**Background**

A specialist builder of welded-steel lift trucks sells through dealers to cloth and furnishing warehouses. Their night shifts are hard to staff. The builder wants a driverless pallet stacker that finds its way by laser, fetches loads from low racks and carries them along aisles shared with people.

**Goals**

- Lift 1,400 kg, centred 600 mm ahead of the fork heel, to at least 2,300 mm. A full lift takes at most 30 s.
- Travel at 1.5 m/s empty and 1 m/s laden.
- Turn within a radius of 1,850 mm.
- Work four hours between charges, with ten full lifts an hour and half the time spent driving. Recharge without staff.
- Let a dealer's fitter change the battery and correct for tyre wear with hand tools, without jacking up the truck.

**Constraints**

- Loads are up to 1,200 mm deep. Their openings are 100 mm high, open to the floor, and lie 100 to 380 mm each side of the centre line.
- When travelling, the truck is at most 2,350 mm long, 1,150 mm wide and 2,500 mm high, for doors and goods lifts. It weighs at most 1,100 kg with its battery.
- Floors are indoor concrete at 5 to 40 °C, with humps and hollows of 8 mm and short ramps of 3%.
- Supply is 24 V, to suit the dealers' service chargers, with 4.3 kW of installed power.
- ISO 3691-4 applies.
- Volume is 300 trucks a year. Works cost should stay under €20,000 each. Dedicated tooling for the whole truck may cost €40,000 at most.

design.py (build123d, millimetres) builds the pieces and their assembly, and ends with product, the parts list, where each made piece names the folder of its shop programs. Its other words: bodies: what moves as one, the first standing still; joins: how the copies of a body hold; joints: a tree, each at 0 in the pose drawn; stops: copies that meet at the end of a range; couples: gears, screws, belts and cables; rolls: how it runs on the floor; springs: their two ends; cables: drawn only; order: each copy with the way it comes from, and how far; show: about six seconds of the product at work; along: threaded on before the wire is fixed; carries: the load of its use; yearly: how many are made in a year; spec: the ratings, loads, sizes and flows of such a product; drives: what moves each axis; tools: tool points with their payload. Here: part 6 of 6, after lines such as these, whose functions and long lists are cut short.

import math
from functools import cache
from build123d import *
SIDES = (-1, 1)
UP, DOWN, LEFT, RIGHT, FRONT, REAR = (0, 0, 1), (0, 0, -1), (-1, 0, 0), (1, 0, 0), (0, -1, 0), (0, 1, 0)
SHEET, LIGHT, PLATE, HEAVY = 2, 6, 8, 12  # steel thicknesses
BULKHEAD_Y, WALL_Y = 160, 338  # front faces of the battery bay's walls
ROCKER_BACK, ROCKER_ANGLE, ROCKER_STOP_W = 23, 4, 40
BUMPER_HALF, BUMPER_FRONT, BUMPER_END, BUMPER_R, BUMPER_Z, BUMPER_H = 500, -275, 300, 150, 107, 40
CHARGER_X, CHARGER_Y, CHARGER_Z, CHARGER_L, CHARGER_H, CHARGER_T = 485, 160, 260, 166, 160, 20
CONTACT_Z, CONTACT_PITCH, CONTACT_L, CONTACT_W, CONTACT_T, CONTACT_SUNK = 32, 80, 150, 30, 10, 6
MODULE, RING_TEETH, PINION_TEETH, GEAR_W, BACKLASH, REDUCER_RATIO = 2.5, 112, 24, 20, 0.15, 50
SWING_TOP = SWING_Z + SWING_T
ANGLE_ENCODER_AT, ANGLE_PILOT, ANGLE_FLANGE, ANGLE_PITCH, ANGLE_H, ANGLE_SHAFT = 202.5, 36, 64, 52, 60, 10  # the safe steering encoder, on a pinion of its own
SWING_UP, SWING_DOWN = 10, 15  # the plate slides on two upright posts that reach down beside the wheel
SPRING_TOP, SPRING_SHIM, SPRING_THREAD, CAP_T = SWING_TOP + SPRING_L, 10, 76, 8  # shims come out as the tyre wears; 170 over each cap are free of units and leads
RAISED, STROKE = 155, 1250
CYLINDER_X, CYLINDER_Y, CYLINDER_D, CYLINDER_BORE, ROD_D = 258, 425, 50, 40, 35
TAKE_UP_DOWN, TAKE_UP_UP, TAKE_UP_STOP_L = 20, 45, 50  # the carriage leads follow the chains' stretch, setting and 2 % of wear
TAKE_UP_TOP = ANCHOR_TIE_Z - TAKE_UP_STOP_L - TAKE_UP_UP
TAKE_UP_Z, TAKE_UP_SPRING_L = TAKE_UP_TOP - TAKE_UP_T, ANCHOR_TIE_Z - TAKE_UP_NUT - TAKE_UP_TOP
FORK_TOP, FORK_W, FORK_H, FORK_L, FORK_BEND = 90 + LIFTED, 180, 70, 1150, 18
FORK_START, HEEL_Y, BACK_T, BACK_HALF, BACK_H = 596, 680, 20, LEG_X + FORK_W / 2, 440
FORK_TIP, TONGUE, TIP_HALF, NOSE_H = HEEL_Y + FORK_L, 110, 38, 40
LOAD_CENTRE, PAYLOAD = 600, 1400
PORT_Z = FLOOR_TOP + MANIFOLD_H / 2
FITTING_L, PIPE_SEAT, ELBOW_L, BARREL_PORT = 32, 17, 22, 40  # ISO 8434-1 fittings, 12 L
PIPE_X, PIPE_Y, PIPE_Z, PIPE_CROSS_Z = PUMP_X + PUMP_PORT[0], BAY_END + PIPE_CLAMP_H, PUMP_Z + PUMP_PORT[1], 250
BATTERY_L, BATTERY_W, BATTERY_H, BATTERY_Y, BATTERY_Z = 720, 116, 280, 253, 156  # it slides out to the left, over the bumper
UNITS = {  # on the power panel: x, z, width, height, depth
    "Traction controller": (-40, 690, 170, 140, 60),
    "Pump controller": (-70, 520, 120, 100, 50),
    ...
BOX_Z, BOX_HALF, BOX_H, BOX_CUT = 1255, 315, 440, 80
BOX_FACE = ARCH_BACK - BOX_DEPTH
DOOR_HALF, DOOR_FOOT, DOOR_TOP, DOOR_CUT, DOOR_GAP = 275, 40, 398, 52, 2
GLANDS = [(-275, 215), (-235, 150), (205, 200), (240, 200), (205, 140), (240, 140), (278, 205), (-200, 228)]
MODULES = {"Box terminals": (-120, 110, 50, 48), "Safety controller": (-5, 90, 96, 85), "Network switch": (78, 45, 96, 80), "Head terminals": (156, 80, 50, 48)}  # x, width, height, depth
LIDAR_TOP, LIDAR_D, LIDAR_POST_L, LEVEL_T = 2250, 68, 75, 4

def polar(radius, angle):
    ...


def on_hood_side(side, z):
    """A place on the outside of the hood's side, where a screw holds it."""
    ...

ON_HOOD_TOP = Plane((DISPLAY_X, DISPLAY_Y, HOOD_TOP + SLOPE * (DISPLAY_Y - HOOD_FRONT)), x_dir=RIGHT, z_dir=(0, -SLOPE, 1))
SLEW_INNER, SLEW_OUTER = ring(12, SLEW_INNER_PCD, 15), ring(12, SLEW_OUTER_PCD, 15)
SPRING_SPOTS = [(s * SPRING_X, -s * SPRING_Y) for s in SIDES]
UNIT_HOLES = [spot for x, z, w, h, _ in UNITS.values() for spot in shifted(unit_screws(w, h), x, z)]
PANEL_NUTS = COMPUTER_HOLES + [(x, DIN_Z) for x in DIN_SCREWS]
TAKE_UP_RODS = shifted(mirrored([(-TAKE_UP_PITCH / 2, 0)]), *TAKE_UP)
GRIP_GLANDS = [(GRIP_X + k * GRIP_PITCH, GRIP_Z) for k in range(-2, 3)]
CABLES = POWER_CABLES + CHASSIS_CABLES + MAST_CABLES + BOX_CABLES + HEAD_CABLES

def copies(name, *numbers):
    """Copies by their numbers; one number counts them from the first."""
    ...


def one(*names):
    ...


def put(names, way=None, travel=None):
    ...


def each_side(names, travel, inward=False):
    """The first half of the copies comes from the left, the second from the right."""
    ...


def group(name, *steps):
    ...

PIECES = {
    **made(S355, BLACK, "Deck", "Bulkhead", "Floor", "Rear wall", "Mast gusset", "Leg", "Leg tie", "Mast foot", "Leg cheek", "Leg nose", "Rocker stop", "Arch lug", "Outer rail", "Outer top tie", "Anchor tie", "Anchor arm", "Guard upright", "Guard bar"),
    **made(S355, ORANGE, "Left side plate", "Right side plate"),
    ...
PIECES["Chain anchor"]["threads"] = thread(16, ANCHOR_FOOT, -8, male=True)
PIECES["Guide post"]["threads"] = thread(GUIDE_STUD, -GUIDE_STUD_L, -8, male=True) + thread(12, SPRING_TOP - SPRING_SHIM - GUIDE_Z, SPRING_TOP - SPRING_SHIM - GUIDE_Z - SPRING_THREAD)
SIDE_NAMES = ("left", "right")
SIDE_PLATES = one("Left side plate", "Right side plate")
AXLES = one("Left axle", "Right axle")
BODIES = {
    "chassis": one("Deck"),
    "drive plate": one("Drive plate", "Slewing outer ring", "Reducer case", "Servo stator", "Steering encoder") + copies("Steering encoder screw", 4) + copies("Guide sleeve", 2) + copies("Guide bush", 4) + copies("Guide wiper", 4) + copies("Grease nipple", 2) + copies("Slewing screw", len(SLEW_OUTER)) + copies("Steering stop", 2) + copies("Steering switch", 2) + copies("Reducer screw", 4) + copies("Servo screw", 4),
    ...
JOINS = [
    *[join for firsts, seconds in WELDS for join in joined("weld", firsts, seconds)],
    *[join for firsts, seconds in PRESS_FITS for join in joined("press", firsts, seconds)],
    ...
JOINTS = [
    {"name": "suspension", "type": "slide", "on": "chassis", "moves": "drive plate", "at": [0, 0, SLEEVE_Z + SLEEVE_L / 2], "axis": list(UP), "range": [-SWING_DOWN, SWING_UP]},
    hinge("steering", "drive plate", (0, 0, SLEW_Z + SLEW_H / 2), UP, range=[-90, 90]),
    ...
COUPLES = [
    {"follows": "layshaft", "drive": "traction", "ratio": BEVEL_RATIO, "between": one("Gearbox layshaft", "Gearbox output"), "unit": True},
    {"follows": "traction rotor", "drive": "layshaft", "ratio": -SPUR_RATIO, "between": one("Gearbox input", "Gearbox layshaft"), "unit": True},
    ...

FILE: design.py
def rocker_steps(k):
    """The tandem rocker of one leg, built on the bench; each bearing is pressed in by its outer ring, and all else slides."""
    rollers = (2 * k - 1, 2 * k)
    bearing = lambda n, way: put([f"Roller bearing inner-{n}", f"Roller bearing outer-{n}"], way, 30)
    wheel = lambda n: group(f"load roller {n}", put(f"Load roller-{n}"), bearing(2 * n - 1, LEFT), put(f"Roller spacer-{n}", RIGHT, 70), bearing(2 * n, RIGHT))
    plate = lambda n: group(f"rocker plate {n}", put(f"Rocker plate-{n}"), put(f"Rocker bush-{n}", RIGHT, 20))
    return [*map(wheel, rollers), *map(plate, rollers), group(
        f"rocker {k}", put(f"@rocker plate {2 * k - 1}"), put(copies("Roller axle", *rollers), RIGHT, 30), put(copies("Spring pin", *[2 * n - 1 for n in rollers]), DOWN, 50), put(copies("Roller shim", *[2 * n - 1 for n in rollers]), RIGHT, 100),
        *[put(f"@load roller {n}", RIGHT, 100) for n in rollers], put(copies("Roller shim", *[2 * n for n in rollers]), RIGHT, 30), put(f"@rocker plate {2 * k}", RIGHT, 30), put(copies("Spring pin", *[2 * n for n in rollers]), DOWN, 50))]


def roller_steps(*numbers):
    both = [step for k, n in enumerate(numbers) for step in [put([f"Mast roller inner-{n}", f"Mast roller outer-{n}"], LEFT if k < 2 else RIGHT, 40)]]
    return [*both, *each_side(copies("Roller circlip", *numbers), 15), *each_side(copies("Pad shim", *numbers), 15), *each_side(copies("Side pad", *numbers), 20)]


def anchor_steps(*numbers):
    """Each anchor gets its lock nut and the end of its chain on the bench."""
    built = lambda n: group(f"anchor {n}", put(f"Chain anchor-{n}"), put(f"Anchor lock nut-{n}", DOWN, 95), put(f"Chain end-{n}", UP, 30), put(f"Chain pin-{n}", LEFT, 40), put(f"Chain clip-{n}", FRONT, 15))
    return [*map(built, numbers), *[put(f"@anchor {n}", UP, 90) for n in numbers], put(copies("Anchor nut", *numbers), DOWN, 65)]


def hood_way(side):
    return tuple(on_hood_side(side, 0).z_dir)


ORDER = [
    put("Floor-1"), put(copies("Leg", 2), DOWN, 80), put(copies("Leg cheek", 1, 3), LEFT, 30), put(copies("Leg cheek", 2, 4), RIGHT, 30), put(one("Leg tie") + copies("Mast foot", 2), DOWN, 70), put(copies("Leg nose", 2), REAR, 40), put(copies("Rocker stop", 2), UP, 20),
    group("deck", put("Deck-1"), put(copies("Guide pot", 2), DOWN, 30), put(copies("Guide seat", 2), DOWN, 30)), put("Bulkhead-1", FRONT, 30), put("@deck", FRONT, 30),
    put(copies("Caster post", 2), DOWN, 30), put(copies("Caster seat", 2), DOWN, 30), put(one("Front skirt") + copies("Side skirt", 2), DOWN, 160),
    put(copies("Bumper tab", 1, 3), FRONT, 30), *each_side(copies("Bumper tab", 2, 4), 30),
    *each_side(SIDE_PLATES, 40), put("Battery tray-1", REAR, 170), put("Rear wall-1", REAR, 30), put(copies("Hood strap", 2), FRONT, 30), put(copies("Lid bracket", 4), UP, 80), *each_side(copies("Arch lug", 2), 30),
    put("Charger box-1", RIGHT, 30), put("Charger cap-1", UP, 20), put(copies("Outer rail", 2), UP, 30), *each_side(copies("Mast gusset", 2), 90),
    put(copies("Anchor arm", 2), FRONT, 30), put("Anchor tie-1", FRONT, 30), put("Outer top tie-1", UP, 50), put(copies("Arch stay", 4), FRONT, 30),
    put(copies("Guard upright", 5), FRONT, 30), put(copies("Guard bar", 2), FRONT, 30), put("Cable duct-1", RIGHT, 30), put("Gauge bracket-1", FRONT, 30),

    *[step for k in (1, 2) for step in (put([f"Caster plate-{k}", f"Caster fork-{k}"], DOWN, 160), put(copies("Caster screw", *range(4 * k - 3, 4 * k + 1)), DOWN, 30))],
    *[step for k in (1, 2) for step in (group(f"caster wheel {k}", put(f"Caster wheel-{k}"), put(f"Caster tube-{k}", LEFT, 70)), put(f"@caster wheel {k}", DOWN, 140))],
    put(copies("Caster axle", 2), LEFT, 90), put(copies("Caster nut", 2), RIGHT, 25),
    *[put([f"Scanner-{k}", *copies("Scanner case screw", *range(4 * k - 3, 4 * k + 1))], DOWN, 40) for k in (1, 2)], put(copies("Scanner screw", 4), UP, 30),
    put("Skirt grommet-1", FRONT, 15), put(copies("Deck grommet", 2), UP, 20), put("Side grommet-1", RIGHT, 15), put("Cap grommet-1", UP, 15),
    put(one("Trunk grommet", "Sensor grommet"), FRONT, 15), put("Trunk grommet-2", LEFT, 15), put("Sensor grommet-2", REAR, 15), put(copies("Cable sleeve", 2), UP, 60),
    group("take-up", put("Take-up slider-1"), put(copies("Lead gland", 1, 2), DOWN, 25), put(copies("Take-up rod", 2), DOWN, 170), put(copies("Take-up spring", 2), UP, 125), put(copies("Take-up nut", 2), UP, 30)),
    put("Take-up stop-1", DOWN, 20), put("@take-up", DOWN, 30),
    group("bumper", put("Bumper tray-1"), put("Bumper carrier-1", UP, 30), put("Safety edge-1", FRONT, 600)), put("@bumper", FRONT, 600), put(copies("Bumper screw", 4), UP, 25),
    group("charger", put("Charger plate-1"), put(copies("Contact bar", 2), RIGHT, 20), put(copies("Contact sleeve", 4), LEFT, 20), put(copies("Contact washer", 4), LEFT, 20), put(copies("Contact screw", 4), LEFT, 35)), put("@charger", RIGHT, 40), put(copies("Charger screw", 4), RIGHT, 35),
    *rocker_steps(1), *rocker_steps(2), put("@rocker 1", DOWN, 90), put("@rocker 2", DOWN, 90), put(copies("Rocker pin", 2), LEFT, 140), put(copies("Spring pin", 9, 10), UP, 60),

    group("gearbox", put(one("Gearbox case", "Gearbox layshaft", "Gearbox output")), put("Drive wheel-1", LEFT, 140), put(copies("Wheel screw", 5), LEFT, 35), put("Gear dowel-1", UP, 20), put("Ring gear-1", UP, 50), put("Steering dog-1", UP, 25), put("Steering hub-1", UP, 40), put("Hub dowel-1", UP, 20)),
    group("traction motor", put(one("Traction stator", "Traction rotor")), put("Gearbox input-1", DOWN, 40)),  # the shaft's bare brake end stands on the anvil, so no bearing takes the force
    group("steering reducer", put(one("Reducer case", "Reducer output", "Reducer input")), put("Key-1", (*polar(1, 180 / PINION_TEETH), 0), 20), put("Steering pinion-1", DOWN, 50), put("Pinion washer-1", DOWN, 20), put("Pinion screw-1", DOWN, 25)),
    group("drive unit", put("Drive plate-1"), put(copies("Guide sleeve", 2), DOWN, 100), put(copies("Guide bush", 1, 3), DOWN, 40), put(copies("Guide bush", 2, 4), UP, 40), put(copies("Guide wiper", 1, 3), DOWN, 15), put(copies("Guide wiper", 2, 4), UP, 15), put(copies("Grease nipple", 2), FRONT, 15),
          put(copies("Steering stop", 2), DOWN, 20), put(copies("Steering switch", 2), UP, 30),
          put(one("Slewing inner ring", "Slewing outer ring"), UP, 30), put(copies("Slewing screw", len(SLEW_OUTER)), UP, 45), put("@gearbox", DOWN, 80), put("Motor adapter-1", UP, 30), put(copies("Hub screw", len(SLEW_INNER)), UP, 115),
          put("@traction motor", UP, 140), put(copies("Motor screw", 4), UP, 35), put(one("Brake", "Brake lever"), UP, 90), put(copies("Brake screw", 3), UP, 70), put("Motor encoder-1", UP, 35), put(copies("Encoder screw", 2), UP, 20),
          put("@steering reducer", UP, 70), put(copies("Reducer screw", 4), UP, 30), put(one("Servo stator", "Servo rotor"), UP, 40), put(copies("Servo screw", 4), UP, 25),
          put(one("Steering encoder", "Steering encoder shaft"), UP, 40), put(copies("Steering encoder screw", 4), UP, 25), put("Encoder pinion-1", DOWN, 45), put("Encoder set screw-1", (*polar(1, ANGLE_ENCODER_AT + 180 / PINION_TEETH), 0), 15)),
    put(copies("Guide post", 2), UP, 50), put("@drive unit", UP, 715), put(copies("Guide washer", 2), DOWN, 35), put(copies("Guide nut", 2), DOWN, 35),
    put(copies("Drive spring", 2), UP, 130), put(copies("Spring shim", 2), UP, 20), put(copies("Spring cap", 2), UP, 45), put(copies("Spring screw", 2), UP, 90),
    group("lead grip", put("Grip bracket-1"), put(copies("Motor gland", len(GRIP_GLANDS)), FRONT, 20), put(copies("Motor gland nut", len(GRIP_GLANDS)), REAR, 20)),
    group("power panel", put("Power panel-1"), put(one(*UNITS), FRONT, 30), put(copies("Unit screw", len(UNIT_HOLES)), FRONT, 20), put("@lead grip", UP, 80), put(copies("Grip screw", 2), FRONT, 20)),
    {"put": ["@power panel"], "path": [[-25, -2, 0], [0, 0, 450]]}, put(copies("Panel screw", 4), FRONT, 25),

    group("manifold", put("Manifold-1"), *each_side(copies("Pipe elbow", 1, 3), 20), put(["Pipe fitting-2", "Pressure sensor-1"], UP, 20)), put("@manifold", UP, 50), put(copies("Manifold screw", 2), UP, 60),
    put(copies("Pipe clamp", 1, 2), REAR, 20), {"put": ["Supply pipe-1"], "path": [[0, 0, 16], [0, 190, 0]]}, put(copies("Pipe clamp", 3, 4), REAR, 20), put(copies("Pipe clamp screw", 4), REAR, 45),
    group("power unit", put(one("Valve block", "Pump motor", "Oil tank", "Lowering knob")), put("Pipe fitting-1", REAR, 20)), put("@power unit", FRONT, 400), put(copies("Pump screw", 4), FRONT, 30),
    *[group(f"cylinder {k}", put([f"Cylinder barrel-{k}", f"Cylinder rod-{k}"]), put(f"Pipe elbow-{2 * k}", inward, 20), put(f"Port plug-{k}", outward, 20)) for k, inward, outward in ((1, RIGHT, LEFT), (2, LEFT, RIGHT))],
    *[put(f"@cylinder {k}", UP, 60) for k in (1, 2)], put(copies("Cylinder shim", 2), UP, 45), put(copies("Cylinder washer", 2), FRONT, 20), put(copies("Cylinder screw", 2), FRONT, 65), put(copies("Cylinder pipe", 2), UP, 25),
    *anchor_steps(1, 2),
    group("carriage", put("Carriage plate-1"), put(copies("Carriage cheek", 2), FRONT, 30), put("Chain bar-1", FRONT, 70), *each_side(copies("Roller stub", 5, 6, 7, 8), 20), put(copies("Fork", 2), DOWN, 30), put(copies("Fork nose", 2) + copies("Fork conduit", 2) + copies("Fork doubler", 2), DOWN, 100),
          put(copies("Heel plate", 2), DOWN, 500), *each_side(copies("Outer heel plate", 2), 30), *roller_steps(5, 6, 7, 8), {"put": copies("Tip sensor", 2), "path": [[0, -20, 0], [0, 0, -80]]}, put(copies("Heel sensor", 2), FRONT, 20),
          put(copies("Fork grommet", 1, 2), UP, 15), put(copies("Fork grommet", 3, 4), REAR, 15), put(copies("Lead gland", 3, 4), UP, 25), *anchor_steps(3, 4), put("Distributor-1", UP, 20), put(copies("Distributor screw", 2), UP, 20)),
    group("inner mast", put(copies("Inner rail", 2)), put(copies("Inner tie", 2) + copies("Rod head", 2), FRONT, 30), put("Inner top tie-1", UP, 30), put(copies("Chain keeper", 2) + one("Cable keeper"), DOWN, 30), *each_side(copies("Roller stub", 4), 20), *roller_steps(1, 2, 3, 4), put("@carriage", UP, 1650), put(copies("Carriage stop", 2), REAR, 25)),
    put("@inner mast", UP, 1700), put(copies("Rod screw", 2), FRONT, 35),
    *each_side(AXLES, 60, inward=True), *each_side(copies("Axle screw", 2), 45),
    *[group(f"pulley {k}", put(f"Chain pulley-{k}"), put([f"Pulley bearing inner-{k}", f"Pulley bearing outer-{k}"], way, 40), put(f"Bore circlip-{k}", way, 15)) for k, way in ((1, RIGHT), (2, LEFT))],
    put("@pulley 1", RIGHT, 45), put("@pulley 2", LEFT, 110), put("Pulley circlip-1", RIGHT, 15), put("Pulley circlip-2", LEFT, 80), put("Cable pulley-1", LEFT, 55), put("Cable pulley circlip-1", LEFT, 15),
    *each_side(copies("Mast switch", 2), 25), put("Height encoder-1", FRONT, 20), put(copies("Gauge screw", 2), REAR, 25), put("Wire nut-1", RIGHT, 20), put("Wire screw-1", RIGHT, 45),
    *[put(copies(name, *numbers), way, 20) for name in ("Cable clip", "Clip screw") for numbers, way in (((1, 2), LEFT), ((3, 4), FRONT))],

    group("lidar", put("Levelling plate-1"), put(one("Lidar base", "Lidar window", "Lidar cap"), UP, 20), put(copies("Lidar screw", 3), DOWN, 20)),
    group("head frame", put("Head tray-1"), put("Head front-1", FRONT, 20), put("Head back-1", REAR, 20), put("Status display-1", REAR, 20), put(copies("Status screw", 2), FRONT, 20), put(copies("Aerial", 2), REAR, 20), put(copies("Aerial nut", 2), FRONT, 20)),
    group("arch", put("Arch top bar-1"), *each_side(copies("Arch shoulder", 2), 40), put(copies("Arch post", 2), DOWN, 40), put(copies("Cross rail", 2), REAR, 20),
          put(copies("Post sleeve", 4), FRONT, 50), put(copies("Bar sleeve", 4), UP, 50), put(copies("Hanger pin", 4), REAR, 25), put(copies("Post plug", 2), DOWN, 25), *each_side(copies("Post grommet", 4), 15, inward=True),
          put("@head frame", UP, 50), put(copies("Tray grommet", 3), UP, 15), put(copies("Tray screw", 4), UP, 65), put("Spot bracket-1", DOWN, 25), put(copies("Spot nut", 2), DOWN, 20), put("Camera stalk-1", DOWN, 25), put("Camera-1", DOWN, 20), put(one("Lamp base", "Lamp dome"), DOWN, 25),
          put(one("Spot case", "Spot lens"), FRONT, 90), *each_side(copies("Spot screw", 2), 20), put("Radio-1", UP, 160), put(copies("Radio screw", 2), UP, 160), put(copies("Lidar post", 3), UP, 160), put(copies("Post nut", 3), DOWN, 15),
          put("@lidar", UP, 90), put(copies("Levelling screw", 3), UP, 90), put("Head shell-1", UP, 270), *each_side(copies("Head screw", 4), 20)),
    {"put": ["@arch"], "path": [[0, -15, 0], [0, 0, 400]]}, put(copies("Arch screw", 4), FRONT, 60), put(copies("Stay screw", 4), FRONT, 40), put(copies("Stay washer", 4), REAR, 25), put(copies("Stay nut", 4), REAR, 25),
    group("control box", put("Box front-1"), put(copies("Clinch nut", 5, 6, 7, 8), REAR, 15), put("Door stop-1", REAR, 20), put("Box shell-1", REAR, 20), put("Box back-1", DOWN, 450), put(copies("Panel spacer", 4), REAR, 20),
          put(copies("Cable gland", len(GLANDS)), DOWN, 20), *[{"put": [f"Gland nut-{k}"], "path": [[0, 0, 100], [-x / 2, 0, 0], [0, -200, 0]]} for k, (x, _) in enumerate(GLANDS, 1)], *each_side(copies("Stop button", 2, 3), 50), *each_side(copies("Button nut", 4, 5), 50, inward=True)),
    put("@control box", FRONT, 40), put(copies("Box screw", 4), FRONT, 170),
    group("control panel", put("Control panel-1"), put(copies("Standoff", 4) + copies("Panel nut", len(PANEL_NUTS)), REAR, 20), put("IO board-1", FRONT, 20), put(copies("Board screw", 4), FRONT, 15), put("Computer-1", FRONT, 20), put(copies("Computer screw", 4), FRONT, 15),
          put("DIN rail-1", FRONT, 20), put(copies("Rail screw", 2), FRONT, 15), *[put(module, RIGHT, 420) for module in one(*MODULES)]),
    put("@control panel", FRONT, 170), put(copies("Mount screw", 4), FRONT, 20),
    group("door", put("Door-1"), put(copies("Clinch nut", 4), REAR, 15), put(one("Screen case", "Screen face"), FRONT, 50), put(copies("Screen screw", 4), REAR, 15),
          put(copies("Button collar", 2) + one("Stop collar"), FRONT, 15), put(one("Push button", "Key switch", "Stop button", "Buzzer"), FRONT, 50), put(copies("Button nut", 3) + one("Buzzer nut"), REAR, 50),
          put(one("Latch plate", "Latch handle"), FRONT, 30), put(copies("Latch screw", 2), REAR, 15), put("Latch cam-1", REAR, 20), put("Cam screw-1", REAR, 15)),
    {"put": ["@door"], "turn": {"at": [-DOOR_HALF, BOX_FACE + SHEET, BOX_Z], "axis": list(UP), "angle": -0.6}, "path": [[14, -0.15, 0], [0, -60, 0]]}, *[put([f"Frame leaf-{k}", f"Door leaf-{k}"], FRONT, 20) for k in (1, 2)], put(copies("Hinge screw", 8), FRONT, 20),

    group("battery", put("Battery-1"), put("Battery hatch-1", LEFT, 20), put(copies("Battery screw", 2), LEFT, 25)), put("@battery", LEFT, BATTERY_L + 10), put(copies("Hatch screw", 4), LEFT, 20),
    group("hood", put("Hood-1"), put("Battery display-1", UP, 20), put(copies("Display screw", 2), tuple(-ON_HOOD_TOP.z_dir), 20)), put("@hood", FRONT, 280),
    put("Lid-1", UP, 80), *[put(copies(name, *numbers), way, 20) for name in ("Cover bush", "Cover screw") for numbers, way in (((1, 2), hood_way(-1)), ((3, 4), hood_way(1)), ((5, 6, 7, 8), UP))],
    put("Stillage-1", UP, 100),
]

product = {
    "name": "Driverless laser-guided pallet stacker",
    "yearly": 300,
    "pieces": PIECES,
    "bodies": BODIES,
    "joins": JOINS,
    "joints": JOINTS,
    "couples": COUPLES,
    "stops": [
        {"joint": "mast", "at": -RAISED, "between": one("Cylinder rod", "Cylinder barrel")},
        {"joint": "mast", "at": STROKE - RAISED, "between": one("Cylinder rod", "Cylinder barrel")},
        {"joint": "suspension", "at": SWING_UP, "between": one("Guide sleeve", "Spring cap")},
        {"joint": "suspension", "at": -SWING_DOWN, "between": one("Guide sleeve", "Guide seat")},
        {"joint": "take-up", "at": TAKE_UP_UP, "between": one("Take-up slider", "Take-up stop")},
        {"joint": "take-up", "at": -TAKE_UP_DOWN, "between": one("Take-up slider", "Take-up rod")},
        *[{"joint": f"{side} rocker", "at": s * ROCKER_ANGLE, "between": [f"Rocker plate-{2 * k}", f"Rocker stop-{k}"]} for k, side in enumerate(SIDE_NAMES, 1) for s in SIDES],
        {"joint": "door", "at": 0, "between": one("Door", "Door stop")},
        {"joint": "door", "at": 180, "between": one("Door leaf", "Frame leaf")},
    ],
    "springs": [
        *[{"copy": f"Drive spring-{k}", "from": ["drive plate", [x, y, SWING_TOP]], "to": ["chassis", [x, y, SPRING_TOP]]} for k, (x, y) in enumerate(SPRING_SPOTS, 1)],
        *[{"copy": f"Take-up spring-{k}", "from": ["take-up", [x, y, TAKE_UP_TOP]], "to": ["chassis", [x, y, TAKE_UP_TOP + TAKE_UP_SPRING_L]]} for k, (x, y) in enumerate(TAKE_UP_RODS, 1)],
    ],
    "rolls": {"along": list(REAR), "driven_by": "traction", "wheels": [["traction", "Drive wheel-1"], *[[f"{side} caster wheel", f"Caster wheel-{k}"] for k, side in enumerate(SIDE_NAMES, 1)], *[[f"load roller {k}", f"Load roller-{k}"] for k in range(1, 5)]]},
    "drives": [
        {"joint": "traction", "by": one("Traction stator", "Traction rotor"), "rated": 105, "peak": 300, "speed": 750, "brake": True},  # 4.8 N m x 24 x 0.92; 1.5 m/s
        {"joint": "steering", "by": one("Servo stator", "Servo rotor"), "rated": 200, "peak": 400, "speed": 60},  # 1.27 N m x 233 x 0.85, limited by the drive
        {"joint": "mast", "by": one("Cylinder barrel", "Cylinder rod"), "rated": 35000, "peak": 40000, "speed": 50, "brake": True},  # both 40 mm bores together, at 14 and 16 MPa; no brake, the closed valve holds
    ],
    "tools": [{"on": "Fork-1", "at": [0, HEEL_Y + LOAD_CENTRE, FORK_TOP], "payload_kg": PAYLOAD}],
    "carries": [{"on": copies("Fork", 2), "newtons": round(PAYLOAD * 9.81)}],
    # Rail A, 24 V from the battery through plug, 175 A fuse and two contactors in series, 25 mm2; full lift and full travel exclude each other:
    #   traction controller -> traction motor (three leads, 80 A, 220 A peak);
    #   pump controller -> pump motor (140 A), pressure sensor, and the current of the lowering valve (1 A);
    #   40 A fuse -> steering drive -> servo (20 A, 45 A peak) and its absolute encoder.
    #   The precharge relay fills the three drives from the 15 A fuse, through 10 ohm, before the contactors close.
    #   Returns: the plug's minus goes to the negative bar. From it run three leads of their own: 25 mm2 to the traction and pump
    #   controllers, 10 mm2 to the steering drive, 2.5 mm2 to the converter's input.
    # Switching on: 2 A fuse, ahead of the contactors -> chassis terminals -> left trunk -> box terminals -> the key's own door lead ->
    #   its first contact -> back the same way -> the converter's on/off input. That loop is at battery voltage, and needs no rail B.
    # Rail B, 24 V 8 A from the isolated converter, which has its 15 A fuse ahead of the contactors:
    #   by the chassis terminals: scanners, safety edge, steering switches, precharge relay, and the CAN bus of drives, battery and gauge;
    #   by the left trunk and the box terminals (40 ways): computer, network switch, safety controller, I/O board, lowered switch, head terminals;
    #   from the safety controller: speed monitor with both safe encoders, height encoder, top switch, and over the cable pulley the fork sensors;
    #   by the door loom: screen, start button and the key's second contact, and beside it the buzzer;
    #   by the right trunk: radio, lidar, camera, status display, blue spot and green lamp.
    #   The head terminals use 20 of their 30 ways: two each for 24 V and 0 V; spot, lamp, buzzer, status, start, key; four each for the
    #   Ethernet of screen and head, and their two shields. No stop circuit passes them.
    # Rail C, 5 V 0.1 A, on the I/O board: it reads start button and the key's second contact, and switches spot, lamp, buzzer and status display.
    # Battery: it reports charge, temperature and warnings on the CAN bus. The two contact bars reach its charging terminals, 100 A;
    #   it keeps them dead until the computer, docked and in touch with the charger by radio, tells it to close its charging relay.
    #   Run flat, it wakes on the voltage of a service charger at its plug.
    # Stop: three stop buttons, each by a two-channel lead of its own, the edge, both scanners and the fork tip sensors feed the safety controller.
    #   Its four safe outputs run by the left trunk and the chassis terminals to the coil of each contactor, the brake (1.3 A) and the lowering
    #   valve's supply. Either contactor cuts all three drives; their mirror contacts are read back, and a welded one bars the restart.
    # Speed: the safe motor encoder and the safe steering encoder, which reads the ring gear, go to the speed monitor. It sends speed, direction
    #   and angle by its own lead to the safety controller, and repeats the motor's tracks to the traction controller. From these and the height
    #   encoder the safety controller switches the scanners' fields, and stops the truck over 0.3 m/s forks first or with the forks above travel
    #   height. The lowered and the top switch check the height encoder.
    # Without power: under the hood, the knob on the valve block lowers the load and the latching lever frees the brake; its switch, in the
    #   brake's lead, bars a start. The truck is towed by the eyes in the mast gussets.
    # Slack chain: the empty carriage keeps 1.7 MPa in the cylinders, the inner mast alone 0.5. Under 1 MPa the lowering valve shuts.
    # A lead with several cores is drawn as one cable
    "cables": CABLES,
    "order": ORDER,
    "show": [
        {"move": {"mast": -RAISED + 10}, "seconds": 0.8},
        {"move": {"traction": 400}, "seconds": 1.2},
        {"move": {"mast": STROKE - RAISED - 20}, "seconds": 2},
        {"move": {"mast": 0}, "seconds": 1.4},
        {"move": {"traction": 0}, "seconds": 1},
        {"move": {"steering": 90}, "seconds": 0.7},
        {"move": {"steering": -90}, "seconds": 1},
        {"move": {"steering": 0}, "seconds": 0.6},
    ],
    "spec": {
        "grams": 930000,
        "size": [BUMPER_HALF + CHARGER_X + CHARGER_T + CONTACT_T - CONTACT_SUNK, FORK_TIP - BUMPER_FRONT, LIDAR_TOP],
        "volts": 24,
        "watts": 4300,
        "flows": [{"of": "hydraulic oil", "bar": 160, "in": [PIPE_X, BULKHEAD_Y - 8, PIPE_Z], "out": [s * (CYLINDER_X - BARREL_PORT + 8), CYLINDER_Y, PORT_Z], "bore": 8} for s in SIDES],  # from the power unit through pipes and manifold to each cylinder
    },
}
